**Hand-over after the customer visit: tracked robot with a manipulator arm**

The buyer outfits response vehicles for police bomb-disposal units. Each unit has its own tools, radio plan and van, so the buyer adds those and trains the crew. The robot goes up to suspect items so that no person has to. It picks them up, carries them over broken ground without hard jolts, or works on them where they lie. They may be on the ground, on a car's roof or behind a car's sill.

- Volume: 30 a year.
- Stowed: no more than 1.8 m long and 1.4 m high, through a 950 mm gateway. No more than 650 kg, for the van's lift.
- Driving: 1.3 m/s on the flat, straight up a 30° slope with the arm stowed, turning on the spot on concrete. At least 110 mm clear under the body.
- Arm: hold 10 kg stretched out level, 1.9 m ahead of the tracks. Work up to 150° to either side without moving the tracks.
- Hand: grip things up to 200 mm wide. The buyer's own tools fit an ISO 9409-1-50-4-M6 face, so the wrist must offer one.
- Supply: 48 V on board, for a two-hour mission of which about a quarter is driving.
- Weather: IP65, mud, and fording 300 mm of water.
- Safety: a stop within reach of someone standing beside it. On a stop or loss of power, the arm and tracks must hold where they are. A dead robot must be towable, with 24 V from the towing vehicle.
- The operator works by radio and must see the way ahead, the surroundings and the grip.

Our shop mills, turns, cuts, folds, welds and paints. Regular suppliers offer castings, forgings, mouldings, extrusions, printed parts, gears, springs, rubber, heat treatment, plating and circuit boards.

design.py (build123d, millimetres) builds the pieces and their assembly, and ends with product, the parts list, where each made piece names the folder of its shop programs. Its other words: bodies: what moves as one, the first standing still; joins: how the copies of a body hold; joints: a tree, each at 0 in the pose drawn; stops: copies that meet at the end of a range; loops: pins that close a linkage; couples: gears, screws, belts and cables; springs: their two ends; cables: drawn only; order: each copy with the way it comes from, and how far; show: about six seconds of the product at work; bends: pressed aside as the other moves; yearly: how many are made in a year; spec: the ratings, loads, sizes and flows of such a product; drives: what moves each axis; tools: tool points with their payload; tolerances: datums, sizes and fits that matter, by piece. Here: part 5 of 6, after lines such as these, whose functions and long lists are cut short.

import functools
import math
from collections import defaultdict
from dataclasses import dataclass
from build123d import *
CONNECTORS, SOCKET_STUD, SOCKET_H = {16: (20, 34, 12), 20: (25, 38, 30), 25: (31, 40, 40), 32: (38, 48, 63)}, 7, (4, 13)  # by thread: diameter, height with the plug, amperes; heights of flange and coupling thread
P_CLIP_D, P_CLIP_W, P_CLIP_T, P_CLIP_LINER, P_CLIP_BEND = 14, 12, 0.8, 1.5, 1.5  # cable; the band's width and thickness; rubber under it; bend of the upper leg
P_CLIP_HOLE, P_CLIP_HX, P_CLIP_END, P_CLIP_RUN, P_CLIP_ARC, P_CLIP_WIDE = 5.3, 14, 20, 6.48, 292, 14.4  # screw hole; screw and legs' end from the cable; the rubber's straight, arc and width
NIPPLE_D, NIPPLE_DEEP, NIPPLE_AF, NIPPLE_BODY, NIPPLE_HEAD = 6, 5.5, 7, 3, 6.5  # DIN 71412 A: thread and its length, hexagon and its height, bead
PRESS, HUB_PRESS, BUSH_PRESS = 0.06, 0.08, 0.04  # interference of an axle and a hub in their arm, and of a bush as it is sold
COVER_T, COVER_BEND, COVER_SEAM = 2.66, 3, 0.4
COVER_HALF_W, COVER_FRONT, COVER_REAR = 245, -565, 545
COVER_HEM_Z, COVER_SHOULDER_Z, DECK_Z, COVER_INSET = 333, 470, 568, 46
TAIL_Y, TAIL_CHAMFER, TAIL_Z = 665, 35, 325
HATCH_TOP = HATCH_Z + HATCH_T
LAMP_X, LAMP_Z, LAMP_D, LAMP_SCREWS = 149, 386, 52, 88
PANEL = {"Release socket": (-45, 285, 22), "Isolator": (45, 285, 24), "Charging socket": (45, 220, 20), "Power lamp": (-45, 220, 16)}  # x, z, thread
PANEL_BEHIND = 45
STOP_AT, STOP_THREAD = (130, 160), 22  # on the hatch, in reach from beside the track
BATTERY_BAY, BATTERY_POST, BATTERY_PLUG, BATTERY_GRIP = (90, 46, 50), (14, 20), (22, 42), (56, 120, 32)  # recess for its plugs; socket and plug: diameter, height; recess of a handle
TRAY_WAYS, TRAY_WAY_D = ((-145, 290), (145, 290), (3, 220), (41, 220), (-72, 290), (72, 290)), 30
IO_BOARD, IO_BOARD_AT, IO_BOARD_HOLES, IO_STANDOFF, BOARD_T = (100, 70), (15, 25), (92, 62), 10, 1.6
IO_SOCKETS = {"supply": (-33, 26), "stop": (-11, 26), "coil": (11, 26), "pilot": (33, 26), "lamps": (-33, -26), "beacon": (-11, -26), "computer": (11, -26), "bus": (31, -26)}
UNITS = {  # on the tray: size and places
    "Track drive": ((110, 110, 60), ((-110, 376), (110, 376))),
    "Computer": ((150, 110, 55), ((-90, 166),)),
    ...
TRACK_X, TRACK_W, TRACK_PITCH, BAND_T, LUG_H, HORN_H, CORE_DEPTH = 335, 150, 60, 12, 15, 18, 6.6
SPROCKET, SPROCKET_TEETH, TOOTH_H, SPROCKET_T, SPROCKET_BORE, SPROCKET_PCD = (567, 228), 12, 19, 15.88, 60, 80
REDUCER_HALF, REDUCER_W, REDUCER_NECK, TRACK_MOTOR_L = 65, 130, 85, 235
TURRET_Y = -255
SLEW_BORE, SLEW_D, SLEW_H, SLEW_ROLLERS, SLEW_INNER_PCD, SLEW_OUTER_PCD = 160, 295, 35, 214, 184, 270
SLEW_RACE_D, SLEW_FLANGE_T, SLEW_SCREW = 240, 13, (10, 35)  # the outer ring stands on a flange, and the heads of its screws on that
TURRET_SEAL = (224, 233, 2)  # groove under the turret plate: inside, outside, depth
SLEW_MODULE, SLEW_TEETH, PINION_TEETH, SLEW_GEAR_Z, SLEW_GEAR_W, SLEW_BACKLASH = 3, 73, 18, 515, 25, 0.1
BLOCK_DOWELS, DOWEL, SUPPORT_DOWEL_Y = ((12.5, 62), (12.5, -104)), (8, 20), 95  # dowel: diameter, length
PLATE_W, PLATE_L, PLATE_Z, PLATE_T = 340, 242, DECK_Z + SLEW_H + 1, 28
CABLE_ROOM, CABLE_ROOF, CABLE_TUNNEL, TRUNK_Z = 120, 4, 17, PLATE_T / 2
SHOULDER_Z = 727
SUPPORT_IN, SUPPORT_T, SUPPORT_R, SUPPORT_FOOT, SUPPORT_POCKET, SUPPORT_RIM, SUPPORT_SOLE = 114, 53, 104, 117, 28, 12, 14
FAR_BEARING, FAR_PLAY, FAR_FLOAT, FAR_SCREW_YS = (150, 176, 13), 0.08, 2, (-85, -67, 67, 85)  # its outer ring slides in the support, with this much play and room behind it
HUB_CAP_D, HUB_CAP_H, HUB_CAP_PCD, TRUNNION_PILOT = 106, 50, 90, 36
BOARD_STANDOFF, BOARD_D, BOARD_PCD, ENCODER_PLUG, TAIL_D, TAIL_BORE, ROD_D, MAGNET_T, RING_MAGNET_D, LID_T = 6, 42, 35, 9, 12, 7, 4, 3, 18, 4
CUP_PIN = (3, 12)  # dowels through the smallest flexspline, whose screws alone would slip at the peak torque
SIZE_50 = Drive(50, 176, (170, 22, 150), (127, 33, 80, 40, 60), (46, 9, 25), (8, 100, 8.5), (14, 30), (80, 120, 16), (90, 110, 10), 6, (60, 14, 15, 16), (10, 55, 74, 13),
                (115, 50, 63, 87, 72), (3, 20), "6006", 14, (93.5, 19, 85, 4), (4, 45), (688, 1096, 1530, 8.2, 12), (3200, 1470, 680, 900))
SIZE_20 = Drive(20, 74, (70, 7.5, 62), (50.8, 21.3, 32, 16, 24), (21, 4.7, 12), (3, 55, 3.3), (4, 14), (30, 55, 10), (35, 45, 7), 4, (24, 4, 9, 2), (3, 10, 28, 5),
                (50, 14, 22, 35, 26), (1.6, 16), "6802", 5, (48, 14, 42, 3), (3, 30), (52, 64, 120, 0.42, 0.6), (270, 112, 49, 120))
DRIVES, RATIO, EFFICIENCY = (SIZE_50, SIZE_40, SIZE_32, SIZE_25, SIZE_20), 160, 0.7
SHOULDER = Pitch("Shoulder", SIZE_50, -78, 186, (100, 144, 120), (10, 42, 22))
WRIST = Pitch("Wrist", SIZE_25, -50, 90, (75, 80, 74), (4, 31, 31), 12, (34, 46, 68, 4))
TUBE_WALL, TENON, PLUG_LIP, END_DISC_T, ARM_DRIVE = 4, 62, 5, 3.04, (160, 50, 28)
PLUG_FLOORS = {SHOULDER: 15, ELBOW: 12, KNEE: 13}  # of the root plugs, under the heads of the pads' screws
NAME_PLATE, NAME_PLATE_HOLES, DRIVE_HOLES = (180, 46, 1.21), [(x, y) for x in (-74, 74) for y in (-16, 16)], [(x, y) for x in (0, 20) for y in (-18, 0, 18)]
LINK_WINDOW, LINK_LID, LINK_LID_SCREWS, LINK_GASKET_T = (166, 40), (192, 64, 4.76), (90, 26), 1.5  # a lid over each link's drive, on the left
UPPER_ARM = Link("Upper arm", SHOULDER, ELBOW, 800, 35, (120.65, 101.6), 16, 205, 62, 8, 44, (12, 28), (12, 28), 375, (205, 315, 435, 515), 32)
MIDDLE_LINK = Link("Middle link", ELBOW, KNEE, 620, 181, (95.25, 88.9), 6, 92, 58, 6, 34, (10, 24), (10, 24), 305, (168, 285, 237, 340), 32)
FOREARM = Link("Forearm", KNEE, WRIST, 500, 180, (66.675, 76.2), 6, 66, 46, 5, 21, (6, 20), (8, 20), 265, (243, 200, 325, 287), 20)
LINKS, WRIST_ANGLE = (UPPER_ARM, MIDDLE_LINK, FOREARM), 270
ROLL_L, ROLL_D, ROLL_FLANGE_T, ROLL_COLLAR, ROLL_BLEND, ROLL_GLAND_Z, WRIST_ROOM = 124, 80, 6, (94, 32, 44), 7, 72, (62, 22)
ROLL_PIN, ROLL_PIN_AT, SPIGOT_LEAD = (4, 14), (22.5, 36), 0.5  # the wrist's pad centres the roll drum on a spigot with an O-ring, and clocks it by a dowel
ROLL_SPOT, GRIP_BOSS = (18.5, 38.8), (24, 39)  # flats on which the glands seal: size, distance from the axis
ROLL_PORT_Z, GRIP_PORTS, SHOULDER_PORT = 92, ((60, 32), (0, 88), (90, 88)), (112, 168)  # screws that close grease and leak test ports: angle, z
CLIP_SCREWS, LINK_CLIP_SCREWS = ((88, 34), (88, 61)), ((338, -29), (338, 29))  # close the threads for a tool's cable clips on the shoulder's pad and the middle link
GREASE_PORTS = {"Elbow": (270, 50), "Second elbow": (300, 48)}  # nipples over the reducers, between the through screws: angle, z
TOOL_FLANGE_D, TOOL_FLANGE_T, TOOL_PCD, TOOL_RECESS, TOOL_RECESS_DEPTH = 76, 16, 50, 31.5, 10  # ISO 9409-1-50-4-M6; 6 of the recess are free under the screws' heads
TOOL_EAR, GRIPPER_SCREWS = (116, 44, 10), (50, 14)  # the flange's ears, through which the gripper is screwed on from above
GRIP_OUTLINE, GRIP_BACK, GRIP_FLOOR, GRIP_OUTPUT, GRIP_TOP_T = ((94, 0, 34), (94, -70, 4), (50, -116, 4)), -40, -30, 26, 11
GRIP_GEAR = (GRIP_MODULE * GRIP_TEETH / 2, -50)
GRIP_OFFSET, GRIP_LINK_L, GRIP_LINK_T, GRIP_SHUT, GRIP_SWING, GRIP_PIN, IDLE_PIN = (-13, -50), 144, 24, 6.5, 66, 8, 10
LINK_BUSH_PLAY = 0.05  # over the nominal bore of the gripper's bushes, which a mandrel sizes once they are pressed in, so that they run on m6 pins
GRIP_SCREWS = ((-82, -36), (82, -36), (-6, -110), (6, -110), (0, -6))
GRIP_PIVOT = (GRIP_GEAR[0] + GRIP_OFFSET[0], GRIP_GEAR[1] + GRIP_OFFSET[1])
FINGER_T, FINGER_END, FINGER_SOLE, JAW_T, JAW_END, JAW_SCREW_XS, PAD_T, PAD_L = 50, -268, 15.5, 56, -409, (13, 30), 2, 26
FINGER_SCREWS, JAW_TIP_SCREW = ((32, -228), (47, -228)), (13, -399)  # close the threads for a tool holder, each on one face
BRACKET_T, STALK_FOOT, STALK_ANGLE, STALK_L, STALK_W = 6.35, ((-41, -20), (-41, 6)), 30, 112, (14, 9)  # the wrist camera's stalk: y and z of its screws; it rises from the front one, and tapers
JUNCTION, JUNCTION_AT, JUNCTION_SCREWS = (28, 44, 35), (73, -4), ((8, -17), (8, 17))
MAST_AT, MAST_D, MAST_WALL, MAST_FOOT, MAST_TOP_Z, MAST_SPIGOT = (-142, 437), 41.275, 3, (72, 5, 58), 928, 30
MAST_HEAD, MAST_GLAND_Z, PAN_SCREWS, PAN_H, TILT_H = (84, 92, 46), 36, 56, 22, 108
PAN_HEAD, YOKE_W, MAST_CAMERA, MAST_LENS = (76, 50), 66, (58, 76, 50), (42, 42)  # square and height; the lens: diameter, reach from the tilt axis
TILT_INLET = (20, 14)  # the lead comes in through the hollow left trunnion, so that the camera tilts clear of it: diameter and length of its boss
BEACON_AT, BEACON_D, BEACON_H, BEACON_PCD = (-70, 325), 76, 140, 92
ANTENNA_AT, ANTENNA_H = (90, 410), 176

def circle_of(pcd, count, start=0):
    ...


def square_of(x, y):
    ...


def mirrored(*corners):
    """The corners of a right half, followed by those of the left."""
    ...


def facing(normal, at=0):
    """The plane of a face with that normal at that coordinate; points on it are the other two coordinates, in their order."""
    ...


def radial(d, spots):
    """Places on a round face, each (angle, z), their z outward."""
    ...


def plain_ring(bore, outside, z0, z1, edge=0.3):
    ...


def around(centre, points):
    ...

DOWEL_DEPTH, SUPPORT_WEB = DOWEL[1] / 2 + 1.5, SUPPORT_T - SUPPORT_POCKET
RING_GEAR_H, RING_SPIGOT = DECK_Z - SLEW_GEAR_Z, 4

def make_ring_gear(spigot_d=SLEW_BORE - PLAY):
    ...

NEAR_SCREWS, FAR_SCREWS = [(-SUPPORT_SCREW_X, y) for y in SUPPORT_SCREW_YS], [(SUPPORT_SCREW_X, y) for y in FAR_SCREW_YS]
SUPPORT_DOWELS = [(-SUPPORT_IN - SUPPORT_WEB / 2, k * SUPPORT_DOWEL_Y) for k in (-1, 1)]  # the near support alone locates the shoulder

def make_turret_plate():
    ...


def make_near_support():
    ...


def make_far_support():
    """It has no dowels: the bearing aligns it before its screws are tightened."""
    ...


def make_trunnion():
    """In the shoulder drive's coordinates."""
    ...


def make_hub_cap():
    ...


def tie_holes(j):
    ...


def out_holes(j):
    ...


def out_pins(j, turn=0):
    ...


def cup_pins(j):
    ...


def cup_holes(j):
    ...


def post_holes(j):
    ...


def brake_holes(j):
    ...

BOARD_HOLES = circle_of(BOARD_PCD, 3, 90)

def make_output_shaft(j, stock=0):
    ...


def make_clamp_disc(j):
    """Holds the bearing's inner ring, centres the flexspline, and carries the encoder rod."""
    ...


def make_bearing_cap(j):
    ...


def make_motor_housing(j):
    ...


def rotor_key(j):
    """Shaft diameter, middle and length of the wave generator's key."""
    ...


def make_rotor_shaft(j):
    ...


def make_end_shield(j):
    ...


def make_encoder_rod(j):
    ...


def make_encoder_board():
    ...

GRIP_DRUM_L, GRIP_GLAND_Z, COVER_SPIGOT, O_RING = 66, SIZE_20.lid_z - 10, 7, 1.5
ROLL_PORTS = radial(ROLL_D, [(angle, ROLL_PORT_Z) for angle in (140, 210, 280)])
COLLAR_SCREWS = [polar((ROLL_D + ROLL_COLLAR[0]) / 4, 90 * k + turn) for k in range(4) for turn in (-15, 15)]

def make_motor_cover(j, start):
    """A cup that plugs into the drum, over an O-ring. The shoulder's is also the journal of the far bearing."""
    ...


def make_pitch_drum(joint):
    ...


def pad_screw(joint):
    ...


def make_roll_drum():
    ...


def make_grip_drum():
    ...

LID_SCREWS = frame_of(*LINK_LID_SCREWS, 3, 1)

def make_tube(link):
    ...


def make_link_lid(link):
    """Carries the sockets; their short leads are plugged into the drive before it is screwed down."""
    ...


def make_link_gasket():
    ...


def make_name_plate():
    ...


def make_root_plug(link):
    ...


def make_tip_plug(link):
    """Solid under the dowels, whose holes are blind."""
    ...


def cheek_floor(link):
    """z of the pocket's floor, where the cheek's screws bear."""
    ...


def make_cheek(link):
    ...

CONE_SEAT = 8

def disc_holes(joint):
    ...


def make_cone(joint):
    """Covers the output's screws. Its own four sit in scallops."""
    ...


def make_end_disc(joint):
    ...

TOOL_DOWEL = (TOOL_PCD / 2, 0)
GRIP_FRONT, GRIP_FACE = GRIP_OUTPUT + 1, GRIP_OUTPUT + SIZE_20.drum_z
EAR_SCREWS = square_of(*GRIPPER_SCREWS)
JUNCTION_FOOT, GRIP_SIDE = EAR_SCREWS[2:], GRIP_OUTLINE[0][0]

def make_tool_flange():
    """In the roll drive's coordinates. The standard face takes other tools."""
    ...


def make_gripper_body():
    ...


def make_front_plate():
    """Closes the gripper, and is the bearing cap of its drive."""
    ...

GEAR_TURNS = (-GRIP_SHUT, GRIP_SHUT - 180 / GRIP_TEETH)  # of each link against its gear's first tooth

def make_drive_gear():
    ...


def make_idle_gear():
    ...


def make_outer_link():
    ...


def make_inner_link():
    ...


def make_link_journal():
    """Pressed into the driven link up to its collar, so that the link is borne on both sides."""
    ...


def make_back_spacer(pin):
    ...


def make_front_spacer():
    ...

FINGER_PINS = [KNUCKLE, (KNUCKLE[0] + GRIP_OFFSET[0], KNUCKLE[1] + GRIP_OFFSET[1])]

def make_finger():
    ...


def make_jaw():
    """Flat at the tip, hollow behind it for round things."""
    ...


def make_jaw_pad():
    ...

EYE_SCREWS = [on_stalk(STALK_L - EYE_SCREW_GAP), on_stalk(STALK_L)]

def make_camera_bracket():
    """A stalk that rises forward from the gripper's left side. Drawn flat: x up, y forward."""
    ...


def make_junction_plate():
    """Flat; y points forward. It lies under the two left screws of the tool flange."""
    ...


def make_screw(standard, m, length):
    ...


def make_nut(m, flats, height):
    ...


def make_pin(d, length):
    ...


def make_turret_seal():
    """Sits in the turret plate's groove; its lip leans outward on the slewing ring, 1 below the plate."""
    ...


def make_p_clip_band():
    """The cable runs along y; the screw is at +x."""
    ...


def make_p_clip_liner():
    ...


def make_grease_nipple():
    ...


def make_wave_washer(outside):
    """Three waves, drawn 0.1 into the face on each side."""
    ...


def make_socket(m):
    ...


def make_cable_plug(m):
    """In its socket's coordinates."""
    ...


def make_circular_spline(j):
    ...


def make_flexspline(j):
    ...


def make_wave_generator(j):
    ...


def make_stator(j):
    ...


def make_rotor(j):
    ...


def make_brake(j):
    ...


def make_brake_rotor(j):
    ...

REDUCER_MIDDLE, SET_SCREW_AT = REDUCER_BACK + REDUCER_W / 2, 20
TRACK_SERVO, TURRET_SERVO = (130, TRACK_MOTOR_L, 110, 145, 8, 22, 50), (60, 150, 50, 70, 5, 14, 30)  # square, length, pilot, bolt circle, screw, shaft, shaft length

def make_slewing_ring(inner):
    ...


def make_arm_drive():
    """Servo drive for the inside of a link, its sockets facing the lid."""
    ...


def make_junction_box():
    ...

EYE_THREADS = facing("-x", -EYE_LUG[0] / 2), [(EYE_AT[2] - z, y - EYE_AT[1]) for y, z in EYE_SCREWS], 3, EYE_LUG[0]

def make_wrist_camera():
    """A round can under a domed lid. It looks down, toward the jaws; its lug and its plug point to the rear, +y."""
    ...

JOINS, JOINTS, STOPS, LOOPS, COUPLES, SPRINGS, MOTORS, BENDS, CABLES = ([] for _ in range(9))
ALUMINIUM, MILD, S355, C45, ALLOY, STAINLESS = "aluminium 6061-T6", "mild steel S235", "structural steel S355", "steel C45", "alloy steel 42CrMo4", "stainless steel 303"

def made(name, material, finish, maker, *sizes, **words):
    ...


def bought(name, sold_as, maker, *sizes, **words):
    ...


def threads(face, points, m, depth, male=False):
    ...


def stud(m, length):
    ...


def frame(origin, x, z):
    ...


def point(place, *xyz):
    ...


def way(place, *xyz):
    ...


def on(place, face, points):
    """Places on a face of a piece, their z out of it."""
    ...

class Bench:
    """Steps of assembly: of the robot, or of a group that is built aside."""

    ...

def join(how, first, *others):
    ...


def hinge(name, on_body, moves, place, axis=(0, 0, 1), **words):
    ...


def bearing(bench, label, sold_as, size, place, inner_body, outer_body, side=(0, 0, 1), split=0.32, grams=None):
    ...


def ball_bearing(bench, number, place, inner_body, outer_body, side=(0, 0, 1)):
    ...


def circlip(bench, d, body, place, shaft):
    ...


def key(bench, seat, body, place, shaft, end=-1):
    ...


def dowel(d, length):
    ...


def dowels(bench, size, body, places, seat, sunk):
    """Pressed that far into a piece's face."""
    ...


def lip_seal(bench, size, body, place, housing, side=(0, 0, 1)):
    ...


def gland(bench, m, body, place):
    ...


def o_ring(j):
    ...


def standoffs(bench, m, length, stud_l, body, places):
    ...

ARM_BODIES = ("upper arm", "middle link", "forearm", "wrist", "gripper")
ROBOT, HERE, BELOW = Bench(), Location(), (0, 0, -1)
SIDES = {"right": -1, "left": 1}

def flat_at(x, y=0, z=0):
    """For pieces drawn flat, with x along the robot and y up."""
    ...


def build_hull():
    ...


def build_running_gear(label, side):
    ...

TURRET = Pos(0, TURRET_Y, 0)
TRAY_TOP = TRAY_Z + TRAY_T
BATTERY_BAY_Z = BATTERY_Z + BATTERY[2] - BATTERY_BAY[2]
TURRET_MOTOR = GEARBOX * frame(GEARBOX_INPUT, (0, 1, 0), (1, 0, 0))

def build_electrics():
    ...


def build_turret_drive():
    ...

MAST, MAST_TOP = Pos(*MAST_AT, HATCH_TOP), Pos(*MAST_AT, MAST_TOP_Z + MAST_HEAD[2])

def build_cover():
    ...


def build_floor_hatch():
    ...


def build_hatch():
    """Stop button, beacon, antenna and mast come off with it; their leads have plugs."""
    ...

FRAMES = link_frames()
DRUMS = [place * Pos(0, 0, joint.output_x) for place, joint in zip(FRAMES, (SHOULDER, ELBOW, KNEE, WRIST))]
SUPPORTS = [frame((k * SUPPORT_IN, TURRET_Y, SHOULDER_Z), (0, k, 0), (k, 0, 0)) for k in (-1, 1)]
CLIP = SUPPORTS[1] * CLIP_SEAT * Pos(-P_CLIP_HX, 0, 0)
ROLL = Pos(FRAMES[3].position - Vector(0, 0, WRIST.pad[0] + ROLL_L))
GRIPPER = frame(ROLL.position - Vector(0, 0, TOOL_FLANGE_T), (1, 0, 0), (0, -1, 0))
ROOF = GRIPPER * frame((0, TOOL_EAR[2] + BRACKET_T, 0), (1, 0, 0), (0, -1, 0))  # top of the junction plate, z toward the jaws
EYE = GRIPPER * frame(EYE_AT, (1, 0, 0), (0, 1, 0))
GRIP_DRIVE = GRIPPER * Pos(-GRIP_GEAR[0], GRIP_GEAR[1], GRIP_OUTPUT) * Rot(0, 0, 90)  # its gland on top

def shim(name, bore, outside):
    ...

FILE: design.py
def build_drive(name, j, drum, place, out, housing_body, output_body, cap=None, cover=None, cover_z=0):
    """A joint drive, built on its own bench. place is its drum's, out its output's."""
    bench, motor, rotor, size = Bench(f"{name} drive"), Bench(f"{name} motor"), f"{name} rotor", j.size
    sold_as = f"strain wave reducer, high-torque cup component set {size}, {RATIO} to 1, {j.ratings[0]} N m at 2000 rpm, {j.ratings[1]} N m average, {j.ratings[2]} N m peak"
    part = lambda label, maker, share, material: bought(f"{label} {size}", sold_as, maker, j, material=material, finish="bright steel", grams=round(share * j.grams[0]))
    drum = bench.put(drum, housing_body, place)
    label = "crossed roller bearing {} x {} x {}".format(*j.cross)
    inner, outer = bearing(bench, f"Output bearing {size}", label, j.cross, place * Pos(0, 0, j.cross_z), output_body, housing_body, BELOW, 0.48, 0.0055 * (j.cross[1] ** 2 - j.cross[0] ** 2) * j.cross[2])
    bench.put(shim(f"Inner shim {size}", j.cross[0] + 0.6, j.seal[0]), output_body, out * Pos(0, 0, j.cross_z), BELOW)
    pinned = Bench(f"{name} output")  # its dowels are pressed in while its back lies on the anvil
    shaft = pinned.put(made(f"Output shaft {size}", C45, "chrome", make_output_shaft, j), output_body, out)
    dowels(pinned, j.pins[:2], output_body, on(out, facing("-z", -j.pilot), out_pins(j)), shaft, j.pins[3])
    bench.mount(pinned, out, BELOW)
    join("press", outer, drum)
    join("press", inner, shaft)
    disc = bench.put(made(f"Clamp disc {size}", C45, "bright steel", make_clamp_disc, j), output_body, out)
    cup = bench.put(part("Flexspline", make_flexspline, 0.2, "alloy steel"), output_body, out)
    if j is SIZE_20:
        dowels(bench, CUP_PIN, output_body, on(out, facing("+z", j.cup_z + j.boss_t), cup_pins(j)), shaft, CUP_PIN[1])
    bench.screws(*j.cup_screw, output_body, on(out, facing("+z", j.cup_z + j.boss_t), cup_holes(j)))
    rod = bench.put(made(f"Encoder rod {size}", STAINLESS, "stainless steel", make_encoder_rod, j), output_body, out)
    join("glue", rod, disc)
    bench.put(part("Circular spline", make_circular_spline, 0.5, "cast iron"), housing_body, place)

    frameless = f"frameless torque motor {j.motor[0]} x {j.motor[1]}, bore {j.motor[4]}, 48 V, {j.ratings[3]} N m, with thermistor"
    housing = motor.put(made(f"Motor housing {size}", ALUMINIUM, "aluminium", make_motor_housing, j), housing_body, place)
    stator = motor.put(bought(f"Stator {size}", frameless, make_stator, j, material="electrical steel and copper", finish="copper", grams=j.grams[1]), housing_body, place)
    armature = Bench(rotor)
    spindle = armature.put(made(f"Rotor shaft {size}", STAINLESS, "stainless steel", make_rotor_shaft, j), rotor, place)  # not magnetic: the encoders' fields pass through it
    guide = bought("Rod bush", f"plastic plain bush {ROD_D} x {TAIL_BORE} x 6", plain_ring, ROD_D + 0.1, TAIL_BORE + BUSH_PRESS, -6, 0, material="acetal (POM)", finish="white plastic")
    join("press", spindle, armature.put(guide, rotor, place * Pos(0, 0, j.tail_z - 0.5), travel=20))
    magnets = armature.put(bought(f"Rotor {size}", frameless, make_rotor, j, material="steel and magnets", finish="nickel", grams=j.grams[2]), rotor, place, BELOW)
    # Only the inner rings are pressed. The front bearing locates the rotor, its outer ring set in retaining compound; the rear one slides in the shield
    front = ball_bearing(armature, j.bearing, place * Pos(0, 0, j.ball_z), rotor, housing_body, BELOW)
    rear = ball_bearing(armature, j.bearing, place * Pos(0, 0, j.rear_z), rotor, housing_body)
    motor.mount(armature, place)
    wave = f"wave spring washer for bearing {j.bearing}, {j.ball[1] - 0.4} x {j.wave[0]} x {j.wave[1]}, {j.wave[3]} N"
    motor.put(bought(f"Wave washer {size}", wave, make_wave_washer, j.ball[1], material="spring steel", finish="bright steel", flexible=True), housing_body, place * Pos(0, 0, j.rear_z + j.ball[2]), travel=50)
    motor.put(made(f"End shield {size}", ALUMINIUM, "aluminium", make_end_shield, j), housing_body, place)
    m, rim, posts = j.post[0], j.ball[2] + 1, on(place, facing("+z", j.brake_z), post_holes(j))
    standoffs(motor, *j.post, rim + 2 * m, housing_body, posts) if cover else motor.screws(m, rim + 2 * m, housing_body, posts)
    join("glue", stator, housing)
    join("glue", magnets, spindle)
    join("press", spindle, front[0], rear[0])
    join("glue", front[1], housing)
    key(motor, rotor_key(j), rotor, place, spindle)
    generator = motor.put(part("Wave generator", make_wave_generator, 0.3, "bearing steel"), rotor, place, BELOW)
    circlip(motor, j.hub[2], rotor, place * Pos(0, 0, j.spline_z) * Rot(180, 0, 0), spindle)
    brake = f"spring-applied brake {j.ratings[4]} N m, 24 V, bore {TAIL_D} with flat, {j.brake[0]} x {j.brake[1]}"
    words = {"material": MILD, "finish": "zinc steel", "grams": round(0.85 * j.grams[3]), "threads": threads(facing("+z", j.tail_z), BOARD_HOLES, 3, 7)}
    motor.unit([(bought(f"Brake {size}", brake, make_brake, j, **words), housing_body), (bought(f"Brake rotor {size}", brake, make_brake_rotor, j, material="steel", finish="blackened steel", grams=round(0.15 * j.grams[3])), rotor)], place)
    motor.screws(j.brake[3], 5 * math.ceil((j.brake[1] + 1.5 * j.brake[3]) / 5), housing_body, on(place, facing("+z", j.tail_z), brake_holes(j)))
    # With as many poles as the motor, the ring has no field on its axis, where the output's button magnet is read
    ring = bought("Ring magnet", f"encoder ring magnet {TAIL_D} x {RING_MAGNET_D} x {MAGNET_T}, ten poles on its face", plain_ring, TAIL_D + 0.04, RING_MAGNET_D, 0, MAGNET_T, material="neodymium", finish="nickel", grams=3)
    join("glue", spindle, motor.put(ring, rotor, place * Pos(0, 0, j.tail_z + 0.5)))
    bench.mount(motor, place)

    bench.put(shim(f"Outer shim {size}", j.seal[1], j.cross[1] - 0.6), housing_body, place * Pos(0, 0, j.cross_z), BELOW)
    lid = Bench(f"{name} cap")
    cap_name = lid.put(*(cap or (made(f"Bearing cap {size}", ALUMINIUM, "aluminium", make_bearing_cap, j), housing_body, place)))
    lip_seal(lid, j.seal, housing_body, place * Pos(0, 0, 2.5), cap_name)
    bench.mount(lid, place, BELOW)
    bench.screws(*j.tie[:2], housing_body, on(place, facing("-z", 1 + j.tie[2]), tie_holes(j)))
    button = bought("Button magnet", f"encoder magnet 6 x {MAGNET_T}, magnetised across its diameter", make_pin, 6, MAGNET_T, material="neodymium", finish="nickel")
    join("glue", rod, bench.put(button, output_body, place * Pos(0, 0, j.tail_z + 0.5)))
    standoffs(bench, 3, BOARD_STANDOFF, 5, housing_body, on(place, facing("+z", j.tail_z), BOARD_HOLES))
    bench.put(made("Encoder board", "FR4", "green", make_encoder_board), housing_body, place * Pos(0, 0, j.board_z))
    bench.screws(3, 6, housing_body, on(place, facing("+z", j.board_z + BOARD_T), BOARD_HOLES))
    if cover:
        hood = Bench(f"{name} cover")
        hood.put(made(cover, ALUMINIUM, "aluminium", make_motor_cover, j, cover_z), housing_body, place)
        hood.put(o_ring(j), housing_body, place * Pos(0, 0, cover_z - COVER_SPIGOT / 2), BELOW, 20)
        bench.mount(hood, place)
        bench.screws(m, 10, housing_body, on(place, facing("+z", j.lid_z + LID_T), post_holes(j)), "ISO7380")
        gland(bench, j.gland, housing_body, place * (radial(2 * GRIP_BOSS[1], [(0, GRIP_GLAND_Z)])[0] if j is SIZE_20 else Pos(j.gland_r, 0, j.lid_z + LID_T)))
    hinge(rotor, housing_body, rotor, place)
    COUPLES.append({"follows": rotor, "drive": name, "ratio": RATIO if j is not SIZE_20 else -RATIO, "between": [generator, cup], "unit": True})
    rated = min(j.ratings[1], round(j.ratings[3] * RATIO * EFFICIENCY))
    MOTORS.append({"joint": name, "by": [stator, magnets], "rated": rated, "peak": j.ratings[2], "speed": SPEEDS[name], "brake": True})
    return bench


SPEEDS = {"shoulder": 18, "elbow": 25, "second elbow": 22, "wrist pitch": 30, "wrist roll": 60, "grip": 12}


def unfolded(joint):
    pose = {"turret": 90, "shoulder": 90 - UPPER_ARM.angle, "elbow": UPPER_ARM.angle - MIDDLE_LINK.angle, "wrist pitch": FOREARM.angle - WRIST_ANGLE}
    return {name: angle for name, angle in pose.items() if name != joint}


def build_pitch(name, joint, index, body, inner_body):
    drum, inner = made(f"{joint.name} drum", ALUMINIUM, "aluminium", make_pitch_drum, joint), FRAMES[index - 1] * Pos(LINKS[index - 1].length, 0, 0) if index else flat_at(0, TURRET_Y, SHOULDER_Z)
    out = inner * Pos(0, 0, joint.output_x)
    return build_drive(name, joint.drive, drum, DRUMS[index], out, body, inner_body, cover=f"{joint.name} cover", cover_z=joint.drum_l), out


def build_turret():
    ring, seat = Bench("slewing ring"), TURRET * Pos(0, 0, DECK_Z)
    sold_as, steel = "flanged crossed roller bearing 160 x 295 x 35, zinc plated, sealed both sides, static 160 kN", {"material": "bearing steel", "finish": "zinc steel"}
    ring.unit([(bought("Slewing outer ring", sold_as, make_slewing_ring, False, grams=4400, **steel), "hull"),
               (bought("Slewing inner ring", sold_as, make_slewing_ring, True, grams=3750, threads=threads(facing("-z"), circle_of(SLEW_INNER_PCD, 12, 15), 10, SLEW_H), **steel), "turret")], seat)
    ring.put(made("Ring gear", C45, "bright steel", make_ring_gear), "turret", TURRET * Pos(0, 0, SLEW_GEAR_Z), BELOW)
    ring.screws(10, 65, "turret", on(seat, facing("-z", -RING_GEAR_H), circle_of(SLEW_INNER_PCD, 12, 15)))
    ROBOT.mount(ring, HERE)
    screw = bought("Flange screw", "ISO4762 M{}x{}".format(*SLEW_SCREW), make_screw, "ISO4762", *SLEW_SCREW, finish="zinc steel")
    ROBOT.many(screw, "hull", on(seat, facing("+z", SLEW_FLANGE_T), circle_of(SLEW_OUTER_PCD, 12, 15)))
    plate = TURRET * Pos(0, 0, PLATE_Z)
    table = Bench("turret plate")
    top = table.put(made("Turret plate", ALUMINIUM, "aluminium", make_turret_plate), "turret", plate)
    seal = bought("Turret seal", "axial lip seal {} x {}, nbr".format(*TURRET_SEAL), make_turret_seal, material="rubber NBR", finish="black rubber")
    join("glue", top, table.put(seal, "turret", plate, BELOW, 20))
    dowels(table, DOWEL, "turret", on(plate, facing("+z", PLATE_T), SUPPORT_DOWELS), top, DOWEL[1] / 2)
    ROBOT.mount(table, HERE)
    ROBOT.screws(10, 35, "turret", on(plate, facing("+z", PLATE_T - 11), circle_of(SLEW_INNER_PCD, 12, 15)))
    gland(ROBOT, 20, "turret", *on(plate, facing("+y", PLATE_L / 2), [(0, TRUNK_Z)]))
    hinge("turret", "hull", "turret", TURRET, range=[-170, 170], after=unfolded("turret"))

    bench, out = build_pitch("shoulder", SHOULDER, 0, "upper arm", "turret")
    near, far = SUPPORTS
    bench.screws(3, 4, "upper arm", [DRUMS[0] * at for at in radial(SIZE_50.d, [SHOULDER_PORT])], "ISO7380")
    bench.screws(5, 8, "upper arm", on(DRUMS[0], facing("+y", SHOULDER.pad[1] / 2), CLIP_SCREWS), "ISO7380")
    bench.put(made("Trunnion", ALUMINIUM, "aluminium", make_trunnion), "turret", out, BELOW)
    bench.put(made("Near support", ALUMINIUM, "aluminium", make_near_support), "turret", near)
    bench.screws(SIZE_50.out[1], 60, "turret", on(near, facing("+z", SUPPORT_WEB), out_holes(SIZE_50)))
    inner, outer = bearing(bench, "Far bearing", "thin section bearing 150 x 176 x 13, radial, sealed on both sides, 23 kN", FAR_BEARING, far * Pos(0, 0, 1), "upper arm", "turret", split=0.45, grams=480)
    join("press", inner, "Shoulder cover-1")
    ROBOT.mount(bench, HERE)
    ROBOT.put(made("Far support", ALUMINIUM, "aluminium", make_far_support), "turret", far, travel=130)
    sole, nut = facing("+z", PLATE_T + SUPPORT_SOLE), bought("Corner nut", "ISO4032 M10", make_nut, 10, 16, 8.4, finish="blackened steel")
    for holes in (NEAR_SCREWS, FAR_SCREWS):
        ROBOT.screws(10, 30, "turret", on(plate, sole, holes[1:3]))
        ROBOT.screws(10, 55, "turret", on(plate, sole, holes[::3]))
        ROBOT.many(nut, "turret", on(plate, facing("-z"), holes[::3]), 16)
    sold_as = f"P-clip {P_CLIP_D} mm, band {P_CLIP_W} wide, rubber-lined steel, M5"
    ROBOT.unit([(bought("Trunk clip", sold_as, make_p_clip_band, material="zinc steel", finish="zinc steel", grams=6.3), "turret"),
                (bought("Trunk clip liner", sold_as, make_p_clip_liner, material="rubber", finish="black rubber", grams=1.5, flexible=True), "turret")], CLIP, travel=30)
    ROBOT.screws(5, 10, "turret", [CLIP * Pos(P_CLIP_HX, 0, 2 * P_CLIP_T + 0.2)], "ISO7380")
    ROBOT.put(made("Hub cap", ALUMINIUM, "aluminium", make_hub_cap), "turret", near * Pos(0, 0, SUPPORT_WEB))
    ROBOT.screws(5, 55, "turret", on(near, facing("+z", SUPPORT_WEB + HUB_CAP_H - 5), circle_of(HUB_CAP_PCD, 6, 30)))


def build_lid(bench, link, body, place):
    """The lid over a link's drive, and a socket and a plug for each cable."""
    bench.put(made("Link gasket", "rubber EPDM", "black rubber", make_link_gasket), body, place * Pos(link.drive_at, 0, link.section[1] / 2), travel=20)
    lid = place * Pos(link.drive_at, 0, link.lid_z)
    bench.put(made(f"{link.name} lid", ALUMINIUM, "aluminium", make_link_lid, link), body, lid, travel=20)
    bench.screws(3, 10, body, on(lid, facing("+z", LINK_LID[2]), LID_SCREWS), "ISO7380")
    for x, m in link.sockets:
        kind, at, coupling = f"M{m} x 1.5, keyed, {CONNECTORS[m][2]} A and signal contacts, IP67", place * Pos(x, 0, link.socket_z(x)), (facing("+z", SOCKET_H[1]), [(0, 0)], m, SOCKET_H[1] - SOCKET_H[0])
        bench.put(bought(f"Socket M{m}", f"circular panel socket {kind}", make_socket, m, material="aluminium", finish="nickel", threads=stud(m, SOCKET_STUD) + threads(*coupling, True)), body, at, travel=12)
        bench.put(bought(f"Cable plug M{m}", f"circular cable plug {kind}", make_cable_plug, m, material="aluminium", finish="black paint", threads=threads(*coupling)), body, at, travel=15)


def build_link(bench, index):
    """A link on its drum."""
    link, place, body, along = LINKS[index], FRAMES[index], ARM_BODIES[index], (1, 0, 0)
    (m, y, z), width = link.root.pad_screws, link.section[1]
    near, far = facing("-z", -width / 2), facing("+z", width / 2)
    side_screw = {8: 16, 6: 12, 5: 12}[link.screw]
    root = bench.put(made(f"{link.name} root plug", ALUMINIUM, "aluminium", make_root_plug, link), body, place, along)
    bench.screws(m, pad_screw(link.root), body, on(place, facing("+x", link.root.pad[0] + PLUG_FLOORS[link.root]), square_of(y, z)))
    tube = Bench(body)
    tube.put(made(f"{link.name} tube", ALUMINIUM, "aluminium", make_tube, link), body, place)
    name, sold_as = ("Wrist drive", "four-axis servo drive 48 V 4 x 12 A, 30 A peak, CAN, with safe torque off and brake outputs") if link is FOREARM else ("Arm drive", "servo drive 48 V 25 A, 60 A peak, CAN, with safe torque off and brake output")
    bought(name, sold_as, make_arm_drive, material="aluminium", finish="#30343a paint", grams=300, threads=threads(facing("-z"), DRIVE_HOLES + NAME_PLATE_HOLES, 4, 9))
    tube.put(name, body, place * Pos(link.drive_at, 0, TUBE_WALL - width / 2), along, 500)
    plate = NAME_PLATE[2] * (link is MIDDLE_LINK)
    if plate:
        tube.put(made("Name plate", ALUMINIUM, "#8c8e90 paint", make_name_plate), body, place * Pos(link.drive_at, 0, -width / 2 - plate), BELOW, 20)
        tube.screws(5, 8, body, on(place, near, LINK_CLIP_SCREWS), "ISO7380")
    tube.screws(4, 12, body, on(place, facing("-z", -width / 2 - plate), link.drive_holes), "ISO7380")
    tip = tube.put(made(f"{link.name} tip plug", ALUMINIUM, "aluminium", make_tip_plug, link), body, place, along)
    tube.screws(link.screw, side_screw, body, on(place, far, link.tip_holes), "ISO7380")
    if link is FOREARM:
        tube.screws(link.screw, side_screw, body, on(place, facing("+y", link.section[0] / 2), link.under_holes))
    tube.put(made(f"{link.name} cheek", ALUMINIUM, "aluminium", make_cheek, link), body, place, BELOW)
    tube.screws(link.screw, {8: 30, 6: 22, 5: 20}[link.screw], body, on(place, facing("-z", cheek_floor(link)), link.tip_holes))
    dowels(tube, link.pin, body, on(place, facing("-z", cheek_floor(link)), link.pin_holes), tip, link.pin[1])
    build_lid(tube, link, body, place)
    bench.mount(tube, place, along, 120)
    for face in (near, far):
        bench.screws(link.screw, side_screw, body, on(place, face, link.root_holes), "ISO7380")
    for face in (near, far):
        dowels(bench, link.root_pin, body, on(place, face, link.root_pins), root, link.root_pin[1])


def build_joint(index, name):
    """The next drive, with its own link, on a link's cheek: it comes off again by its plugs and the eight screws under the cone."""
    joint, place, body = LINKS[index].tip, FRAMES[index], ARM_BODIES[index]
    bench, out = build_pitch(name, joint, index + 1, ARM_BODIES[index + 1], body)
    if joint is not WRIST:
        nipple = bought("Grease nipple", "grease nipple M6, DIN 71412 A, straight", make_grease_nipple, material="zinc steel", finish="zinc steel", grams=3.1, threads=stud(NIPPLE_D, NIPPLE_DEEP))
        bench.put(nipple, ARM_BODIES[index + 1], DRUMS[index + 1] * radial(joint.drive.d, [GREASE_PORTS[joint.name]])[0], travel=10)
        build_link(bench, index + 1)
    ROBOT.mount(bench, place, travel=120)
    j, (height, tip, pcd, m), cone = joint.drive, joint.cone, out * Pos(0, 0, -joint.cheek_t) * Rot(180, 0, 0)
    ROBOT.screws(j.out[1], joint.cheek_t - j.pilot + j.out[2], body, on(cone, facing("+z"), out_holes(j)))
    ROBOT.put(made(f"{joint.name} cone", ALUMINIUM, "aluminium", make_cone, joint), body, cone, travel=60)
    ROBOT.screws(m, {6: 20, 5: 20, 4: 16}[m], body, on(cone, facing("+z", CONE_SEAT), circle_of(pcd, 4, 45)))
    ROBOT.put(made(f"{joint.name} end disc", ALUMINIUM, "aluminium", make_end_disc, joint), body, cone * Pos(0, 0, height), travel=30)
    ROBOT.screws(4, 10, body, on(cone, facing("+z", height + END_DISC_T), disc_holes(joint)), "ISO7380")


def build_wrist():
    bench = build_drive("wrist roll", SIZE_20, made("Roll drum", ALUMINIUM, "aluminium", make_roll_drum), ROLL, ROLL, "wrist", "gripper")
    gland(bench, 12, "wrist", *on(ROLL, facing("+x", ROLL_SPOT[1]), [(0, ROLL_GLAND_Z)]))
    for at in ROLL_PORTS:
        bench.screws(3, 4, "wrist", [ROLL * at], "ISO7380")
    bench.screws(3, 6, "wrist", on(ROLL, facing("-z", ROLL_COLLAR[1]), COLLAR_SCREWS))
    dowels(ROBOT, ROLL_PIN, "wrist", on(ROLL, facing("-z", ROLL_L), [ROLL_PIN_AT]), "Wrist drum-1", ROLL_PIN[1] - ROLL_FLANGE_T)
    ROBOT.put(o_ring(SIZE_20), "wrist", ROLL * Pos(0, 0, ROLL_L - COVER_SPIGOT / 2), BELOW, 20)
    ROBOT.mount(bench, HERE, BELOW, 60)
    for x, y in square_of(*WRIST.pad_screws[1:]):
        ROBOT.screws(4, pad_screw(WRIST), "wrist", on(ROLL, facing("-z", ROLL_L - ROLL_FLANGE_T), [(x, y)]), path=[[0, 0, -16], [x, y, 0]])
    gland(ROBOT, 16, "wrist", FRAMES[3] * Pos(WRIST.pad[0] - 13, 0, WRIST.pad[2] / 2))
    ROBOT.put(made("Tool flange", ALUMINIUM, "aluminium", make_tool_flange), "gripper", ROLL, BELOW, 60)
    ROBOT.screws(4, 12, "gripper", on(ROLL, facing("-z", TOOL_RECESS_DEPTH - TOOL_FLANGE_T), out_holes(SIZE_20)))
    hinge("wrist roll", "wrist", "gripper", ROLL, range=[-180, 180])

def build_gripper():
    """Built and timed on the bench; it goes on and comes off whole, by four screws from above."""
    hand = Bench("gripper")
    body = hand.put(made("Gripper body", ALUMINIUM, "aluminium", make_gripper_body), "gripper", GRIPPER)
    join("press", body, hand.put(dowel(6, 16), "gripper", ROLL * Pos(*TOOL_DOWEL, -TOOL_FLANGE_T - 9), travel=30))
    for d, at in ((IDLE_PIN, GRIP_GEAR), *[(GRIP_PIN, p) for p in mirrored(GRIP_PIVOT)]):
        join("press", body, hand.put(dowel(d, 75), "gripper", GRIPPER * Pos(*at, GRIP_BACK), travel=90))
        hand.put(made(f"Back spacer {d}", "acetal (POM)", "black plastic", make_back_spacer, d), "gripper", GRIPPER * Pos(*at, 0), travel=90)
    bush = lambda d: bought(f"Link bush {d}", f"sintered bronze bush {d} x {d + 2} x {GRIP_LINK_T}", plain_ring, d + LINK_BUSH_PLAY, d + 2 + BUSH_PRESS, -GRIP_LINK_T / 2, GRIP_LINK_T / 2, 0.2, material="sintered bronze", finish="bronze")
    sold_as = f"sintered bronze bush {IDLE_PIN} x {IDLE_PIN + 2} x {GRIP_FLOOR - GRIP_BACK}"
    bought("Journal bush", sold_as, plain_ring, IDLE_PIN + LINK_BUSH_PLAY, IDLE_PIN + 2 + BUSH_PRESS, GRIP_BACK, GRIP_FLOOR, 0.3, material="sintered bronze", finish="bronze")
    join("press", body, hand.put("Journal bush", "gripper", GRIPPER * Pos(-GRIP_GEAR[0], GRIP_GEAR[1], 0), BELOW, 20))
    made("Outer link", ALUMINIUM, "aluminium", make_outer_link)
    made("Inner link", ALUMINIUM, "aluminium", make_inner_link)
    arms = {label: GRIPPER * Pos(side * GRIP_GEAR[0], GRIP_GEAR[1], 0) * Rot(0, 0, side * GRIP_SHUT) for label, side in SIDES.items()}
    tip, cranks = Pos(0, -GRIP_LINK_L, 0), {}
    for label, side in SIDES.items():
        group = Bench(f"{label} inner link")
        root = GRIPPER * Pos(side * GRIP_PIVOT[0], GRIP_PIVOT[1], 0) * Rot(0, 0, side * GRIP_SHUT)
        link = group.put("Inner link", group.name, root)
        join("press", link, *[group.put(bush(GRIP_PIN), group.name, at) for at in (root, root * tip)])
        hand.mount(group, GRIPPER, travel=90)
        hand.put(made("Front spacer", "acetal (POM)", "black plastic", make_front_spacer), "gripper", root, travel=60)
        cranks[label] = Bench(f"{label} outer link")
        link = cranks[label].put("Outer link", cranks[label].name, arms[label])
        join("press", link, cranks[label].put(bush(GRIP_PIN), cranks[label].name, arms[label] * tip))
        dowels(cranks[label], SIZE_20.pins[:2], cranks[label].name, on(arms[label], facing("+z", GRIP_LINK_T / 2), out_pins(SIZE_20)), link, SIZE_20.pins[3])
        if label == "right":
            join("press", link, cranks[label].put(made("Link journal", C45, "blackened steel", make_link_journal), cranks[label].name, arms[label], BELOW, 30))
        hinge(group.name, "gripper", group.name, root)
    left, right, back = cranks["left"], cranks["right"], facing("-z", -GRIP_LINK_T / 2)
    join("press", link, left.put(bush(IDLE_PIN), left.name, arms["left"]))
    idle = left.put(made("Idle gear", ALLOY, "bright steel", make_idle_gear), left.name, arms["left"] * Rot(0, 0, -GEAR_TURNS[1]))
    left.screws(4, 35, left.name, on(arms["left"], back, out_holes(SIZE_20)))
    hand.mount(left, GRIPPER, travel=90)
    plate = made("Front plate", ALUMINIUM, "aluminium", make_front_plate), "gripper", GRIPPER
    bench = build_drive("grip", SIZE_20, made("Grip drum", ALUMINIUM, "aluminium", make_grip_drum), GRIP_DRIVE, arms["right"] * Pos(0, 0, GRIP_OUTPUT), "gripper", right.name, plate, "Grip cover", GRIP_DRUM_L + COVER_SPIGOT)
    for at in radial(SIZE_20.d, GRIP_PORTS):
        bench.screws(3, 4, "gripper", [GRIP_DRIVE * at], "ISO7380")
    gear = bench.put(made("Drive gear", ALLOY, "bright steel", make_drive_gear), right.name, arms["right"] * Rot(0, 0, -GEAR_TURNS[0]), BELOW)
    bench.mount(right, GRIPPER, BELOW)
    bench.screws(4, 45, right.name, on(arms["right"], back, out_holes(SIZE_20)))
    hand.mount(bench, GRIPPER, travel=90)
    hand.screws(4, 16, "gripper", on(GRIPPER, facing("+z", GRIP_FACE - 3), GRIP_SCREWS), "ISO7380")
    # 165 N at each jaw when shut, and 415 N at the peak; 540 and 1390 N wide open. In the last 15 degrees, where the links lie close, the drive's current is limited to 80 N m; the brake then holds this squeeze, 280 N when shut
    hinge("grip", "gripper", right.name, arms["right"], range=[-GRIP_SWING, 0])
    hinge(left.name, "gripper", left.name, arms["left"])
    COUPLES.append({"follows": left.name, "drive": "grip", "ratio": -1, "between": [idle, gear]})
    for label, side in SIDES.items():
        group, place = Bench(f"{label} finger"), GRIPPER * Rot(0, 0 if side > 0 else 180, 0)
        finger = group.put(made("Finger", ALUMINIUM, "aluminium", make_finger), group.name, place)
        jaw = group.put(made("Jaw", ALUMINIUM, "#1a1c1c paint", make_jaw), group.name, place, (0, -1, 0))
        group.screws(6, 20, group.name, on(place, facing("+y", FINGER_END + FINGER_SOLE - 7), [(x, 0) for x in JAW_SCREW_XS]))
        group.screws(3, 4, group.name, on(place, facing("+z", FINGER_T / 2), FINGER_SCREWS), "ISO7380")
        group.screws(3, 4, group.name, on(place, facing("-z", -JAW_T / 2), [JAW_TIP_SCREW]), "ISO7380")
        join("glue", jaw, group.put(made("Jaw pad", "rubber NBR", "black rubber", make_jaw_pad), group.name, place * frame((PAD_T, JAW_END + PAD_L / 2 - 3, 0), (0, 0, 1), (-1, 0, 0))))
        hand.mount(group, place, (1, 0, 0), 80)
        join("press", finger, *hand.many(dowel(GRIP_PIN, FINGER_T), group.name, on(place, facing("+z", -FINGER_T / 2), FINGER_PINS)))
        hinge(group.name, f"{label} outer link", group.name, arms[label] * tip)
        LOOPS.append({"between": [f"{label} inner link", group.name], "at": point(place, *FINGER_PINS[1], 0), "axis": way(GRIPPER, 0, 0, 1)})
    eye, stalk = Bench("wrist camera"), GRIPPER * flat_at(GRIP_SIDE)
    words = {"material": "aluminium", "finish": "#e4e4e4 paint", "grams": 130, "threads": threads(*EYE_THREADS)}
    eye.put(bought("Wrist camera", "camera 24 V 2 W, 110 degree lens, Ethernet, IP67", make_wrist_camera, **words), "gripper", EYE)
    eye.put(made("Camera bracket", ALUMINIUM, "black paint", make_camera_bracket), "gripper", stalk, BELOW, 60)
    eye.screws(3, 14, "gripper", on(stalk, facing("-z"), EYE_SCREWS))
    hand.mount(eye, stalk, travel=40)
    hand.screws(4, 16, "gripper", on(stalk, facing("+z", BRACKET_T), STALK_FOOT), "ISO7380")
    ROBOT.mount(hand, GRIPPER, (0, -1, 0), 30)
    ROBOT.screws(6, 20, "gripper", on(GRIPPER, facing("+y", TOOL_EAR[2]), EAR_SCREWS[:2]))
    ROBOT.put(made("Junction plate", ALUMINIUM, "black paint", make_junction_plate), "gripper", ROOF, (1, 0, 0), 80)
    ROBOT.screws(6, 25, "gripper", on(ROOF, facing("-z"), JUNCTION_FOOT))
    ROBOT.put(bought("Junction box", "moulded junction box, one plug in and two out, 48 V 20 A, IP67", make_junction_box, material="PA6", finish="black plastic", grams=50), "gripper", ROOF * Pos(*JUNCTION_AT, 0), (1, 0, 0), 60)
    ROBOT.screws(3, 40, "gripper", on(ROOF, facing("-z", -JUNCTION[2]), around(JUNCTION_AT, JUNCTION_SCREWS)))


def build_arm():
    build_turret()
    names, angles = ("shoulder", "elbow", "second elbow", "wrist pitch"), [0, *[link.angle for link in LINKS], WRIST_ANGLE]
    build_link(ROBOT, 0)
    for index, name in enumerate(names[1:]):
        build_joint(index, name)
    for k, (name, ends) in enumerate(zip(names, ((0, 180), (-150, 150), (-120, 120), (-110, 110)))):
        hinge(name, ("turret", *ARM_BODIES)[k], ARM_BODIES[k], FRAMES[k], range=[end - angles[k + 1] + angles[k] for end in ends], after=unfolded(name))
    build_wrist()
    build_gripper()


build_hull()
build_running_gear("right", -1)
build_running_gear("left", 1)
build_turret_drive()
build_cover()
build_floor_hatch()
build_electrics()
build_hatch()
build_arm()


# ================================================================ cables
# 48 V, 150 A (35 mm2): battery with its own fuse - plugs - main fuse - isolator - contactor - branch fuses - drives; the minus returns on the fuse block's busbar; the charging socket has a 15 A fuse.
#   track motors (75 A, 115 A peak; an 80 A fuse each): the two track drives, each by three single cores of 25 mm2, and a cable for brake and encoder
#   turret motor (12 A; 15 A fuse), brake and encoder: the turret drive
#   the arm's trunk (48 V on 6 mm2 behind a 40 A fuse, 24 V, brake supply, CAN, Ethernet) runs from the arm terminals up through the turret, and from link to link by plugs
#   shoulder, elbow (25 A, limited to 42 A for 3 s; phases of 4 mm2, plugs of 63 A): the arm drives in the upper arm and the middle link
#   second elbow (12 A, limited to 22 A; 1.5 mm2, plug of 30 A): the four-axis drive in the forearm, as are the next three
#   wrist pitch (6 A, limited to 12 A; 1 mm2, plug of 12 A); wrist roll and grip (6 A, limited to 16 A; 1 mm2, the trunk's last plug of 40 A)
#   each joint's cable also holds pairs for its brake and its thermistor, and a screened quad for the encoder board (5 V, RS-485)
# 24 V, 10 A: converter, fed behind the isolator through a 15 A fuse - computer, IO board, the drives' logic, tilt sensor, safety relay.
#   IO board: lamps, beacon, pilot lamp, CAN, the contactor's coil
#   wrist camera (24 V, 2 W): arm terminals - the trunk's 24 V pair, beside its Ethernet - junction box
# 24 V brake supply, 6 A: only through the safety relay, which reads both contacts of the stop button and the contactor's mirror contact.
#   its first contact lies in series with the contactor's coil; the second feeds brakes and safe torque off in the hull, the third those in the arm
#   so the button cuts the 48 V, blocks every drive and closes all nine brakes, whatever the controllers do
#   release socket: for towing, 24 V from outside lifts the two track brakes alone
# 12 V, 8 A: converter - radio and Ethernet switch - mast camera.
RED, BLACK, GREY = "red rubber", "black rubber", "grey rubber"


def cable(d, *corners, finish=BLACK, sweep=4):
    """A cable round its corners, each (body, point); its bends are sweep diameters in radius where there is room."""
    points, last = [Vector(at) for body, at in corners], len(corners) - 1
    legs = [b - a for a, b in zip(points, points[1:])]
    wants = [0, *[sweep * d * math.tan(math.radians(a.get_angle(b)) / 2) for a, b in zip(legs, legs[1:])], 0]
    share = [min(1, leg.length / (a + b + 1e-9)) for leg, a, b in zip(legs, wants, wants[1:])]
    through = [(corners[0][0], points[0], legs[0])]
    for k in range(1, last):
        reach = wants[k] * min(share[k - 1], share[k])
        before, after, half = legs[k - 1].normalized(), legs[k].normalized(), math.radians(legs[k - 1].get_angle(legs[k])) / 2
        middle = [(corners[k][0], points[k] + (after - before) * (reach / (2 + 2 * math.cos(half))), before + after)] if half > 0.5 else []
        through += [(corners[k][0], points[k] - before * reach, before), *middle, (corners[k][0], points[k] + after * reach, after)]
    through.append((corners[last][0], points[last], legs[-1]))
    kept = [through[0], *[b for a, b in zip(through, through[1:-1]) if min((b[1] - a[1]).length, (b[1] - points[last]).length) > d / 4], through[-1]]
    CABLES.append({"d": d, "finish": finish, "through": [[body, [round(v, 2) for v in at], [round(v, 4) for v in leg.normalized()]] for body, at, leg in kept]})


def fixed(body, place, *points):
    return [(body, point(place, *p)) for p in points]


def wire(d, *points, finish=BLACK):
    cable(d, *fixed("hull", HERE, *points), finish=finish)


def terminal(name, end, x=0, k=0):
    """On the front (-1) or rear (1) row of a unit's terminals."""
    (w, l, h), places = UNITS[name]
    return places[k][0] + x, places[k][1] + end * (l / 2 - 9), TRAY_TOP + h


def socket(name):
    return *around(IO_BOARD_AT, [IO_SOCKETS[name]])[0], TRAY_TOP + IO_STANDOFF + BOARD_T


def over(at, z):
    return *at[:2], z


def jumper(d, a, b, z, finish=BLACK):
    wire(d, a, over(a, z), over(b, z), b, finish=finish)


def to_panel(d, start, z, name, hole, shift, finish=BLACK):
    """Down through the tray and aft between the track motors."""
    x, height, _ = PANEL[name]
    down, end = around(TRAY_WAYS[hole], [shift])[0], (x + shift[0], TAIL_Y - PANEL_BEHIND, height + shift[1])
    wire(d, start, over(start, z), over(down, z), over(down, end[2]), (end[0], end[1] - 120, end[2]), end, finish=finish)


def wire_hull():
    fuse = functools.partial(terminal, "Fuse block")
    for at, finish in zip(TRAY_WAYS[2:4], (RED, BLACK)):
        jumper(11, over(at, BATTERY_BAY_Z + BATTERY_PLUG[1]), fuse(-1, at[0]), 456, finish)
    to_panel(11, fuse(1, 10), 474, "Isolator", 5, (-5.6, 2.5), RED)
    to_panel(11, fuse(1, 22), 462, "Isolator", 5, (5.6, 2.5), RED)
    to_panel(6, fuse(1, 0), 486, "Charging socket", 5, (0, -6))
    relay, button = functools.partial(terminal, "Safety relay"), over(STOP_AT, HATCH_TOP - PANEL_BEHIND)
    wire(5, relay(1, 8), over(relay(1, 8), 492), over(button, 496), button, finish=GREY)
    for a, b, z in ((terminal("Converter", -1, 10), relay(-1, -8), 500), (relay(-1), socket("stop"), 484), (relay(-1, 8), terminal("Turret drive", -1), 484),
                    (relay(1, -8), terminal("Arm terminals", -1, 12), 486), (relay(1, -4), terminal("Contactor", 1, 14), 514),
                    (relay(1), terminal("Track drive", -1, 30), 512), (relay(1, 4), terminal("Track drive", -1, -30, 1), 496)):
        jumper(4, a, b, z, GREY)
    to_panel(4, socket("pilot"), 468, "Power lamp", 4, (0, -5), GREY)
    jumper(11, fuse(1, -10), terminal("Contactor", -1, 6), 492, RED)
    jumper(11, terminal("Contactor", -1, -16), fuse(1, -22), 492, RED)
    for k, side in enumerate(SIDES.values()):
        jumper(9, fuse(1, side * 33), terminal("Track drive", 1, -side * 20, k), 488, RED)
        jumper(9, fuse(1, side * 42), terminal("Track drive", 1, side * 5, k), 478)
        (x, y), motor = TRAY_WAYS[k], (side * (TRACK_X + REDUCER_MIDDLE), SPROCKET[0] - REDUCER_NECK - TRACK_MOTOR_L + 14)
        front = UNITS["Track drive"][1][k][1] - UNITS["Track drive"][0][1] / 2
        for (dx, dy), (d, finish) in zip(square_of(4.8, 4.8), [(9, "orange rubber")] * 3 + [(7, "green rubber")]):
            inlet = motor[0] + dx, motor[1] + dy
            wire(d, (x + dx, front, 428 - dy), (x + dx, y + dy, 428 - dy), (x + dx, y + dy, 360), over(inlet, 318), over(inlet, SPROCKET[1] + TRACK_SERVO[0] / 2 + 6), finish=finish)
        to_panel(4, terminal("Track drive", -1, -side * 44, k), 500, "Release socket", 4, (side * 4, 3), GREY)
    jumper(7, fuse(-1, -20), terminal("Arm terminals", 1, -20), 494, RED)
    jumper(7, fuse(-1, -10), terminal("Arm terminals", 1, -8), 482)
    jumper(6, fuse(-1, 24), terminal("Turret drive", 1, -12), 476)
    jumper(6, fuse(-1, -38), terminal("Converter", 1, 30), 486)
    jumper(4, socket("coil"), terminal("Contactor", 1), 514, GREY)
    for d, a, b, z in ((5, terminal("Converter", 1, -30), terminal("Computer", -1, -60), 464), (5, terminal("Converter", -1, 30), socket("supply"), 450),
                       (5, terminal("Converter", 1, 10), terminal("Radio", -1, -30), 504), (5, terminal("Converter", 1, -10), terminal("Arm terminals", -1, -26), 456),
                       (4, terminal("Computer", -1, 60), socket("computer"), 462), (5, terminal("Computer", 1, 60), terminal("Radio", 1, -30), 504),
                       (4, socket("bus"), terminal("Turret drive", -1, -12), 440), (4, terminal("Turret drive", 1, 12), terminal("Arm terminals", 1, 18), 472),
                       (4, terminal("Arm terminals", 1, 4), terminal("Tilt sensor", -1), 432), (4, terminal("Tilt sensor", 1), terminal("Track drive", -1, -10, 1), 466),
                       (4, terminal("Track drive", -1, 10, 1), terminal("Track drive", -1, 10), 504), (5, terminal("Radio", -1, 0), terminal("Arm terminals", -1, 26), 450)):
        jumper(d, a, b, z, GREY)
    lamps, turret = socket("lamps"), terminal("Turret drive", -1, 12)
    for side in SIDES.values():
        x, back = side * LAMP_X, COVER_FRONT + COVER_T + 42
        wire(4, lamps, over(lamps, 422), (side * 100, -60, 422), (side * 100, -130, LAMP_Z), (side * 100, -440, LAMP_Z), (x, back + 28, LAMP_Z), (x, back, LAMP_Z))
    plug = point(TURRET_MOTOR, 13, TURRET_SERVO[0] / 2, 14 - TURRET_SERVO[1])
    wire(8, turret, over(turret, 454), (110, -50, 446), (-60, -140, 430), (plug[0], -240, plug[2]), plug, finish="orange rubber")
    beacon, aerial, video = socket("beacon"), terminal("Radio", 1, 30), terminal("Radio", 1, 0)
    wire(4, beacon, over(beacon, 522), over(BEACON_AT, 522), over(BEACON_AT, HATCH_TOP))
    wire(4, aerial, over(aerial, 528), over(ANTENNA_AT, 528), over(ANTENNA_AT, HATCH_TOP - 12))
    out, inlet = MAST_GLAND_Z - MAST_HEAD[2], (YOKE_W + TILT_INLET[1]) / 2
    cable(4, *fixed("hull", HERE, video, over(video, 534), over(MAST_AT, 534)), *fixed("hull", MAST_TOP, (0, -5, -60), (0, -6, out), (0, 9, out), (0, 165, out)),
          *fixed("pan head", MAST_TOP, (inlet, 165, TILT_H), (inlet, TILT_INLET[0] / 2, TILT_H)), sweep=12)


def at_plug(index, k, out):
    """Straight out of one of a link's plugs."""
    link = LINKS[index]
    x, m = link.sockets[k]
    return fixed(ARM_BODIES[index], FRAMES[index], (x, 0, link.socket_z(x) + CONNECTORS[m][1]), (x, 0, out))


def socket_leads(index):
    """From a link's sockets to its drive: to the top if they face it, else to its nearer end. The slack that lets the lid lift off isn't drawn"""
    link = LINKS[index]
    floor = TUBE_WALL - link.section[1] / 2
    for x, m in link.sockets:
        start = [(x, 0, floor + ARM_DRIVE[2])] if link.in_lid(x) else [(link.drive_at + math.copysign(ARM_DRIVE[0] / 2, x - link.drive_at), 0, floor + 10), (x, 0, floor + 10)]
        cable(m / 2, *fixed(ARM_BODIES[index], FRAMES[index], *start, (x, 0, link.socket_z(x) - SOCKET_STUD)), finish=GREY)


def at_cover(index, out):
    """Straight in through the gland of a pitch joint's cover."""
    j = DRIVES[index]
    return fixed(ARM_BODIES[index], DRUMS[index], (j.gland_r, 0, j.lid_z + LID_T + out), (j.gland_r, 0, j.lid_z))
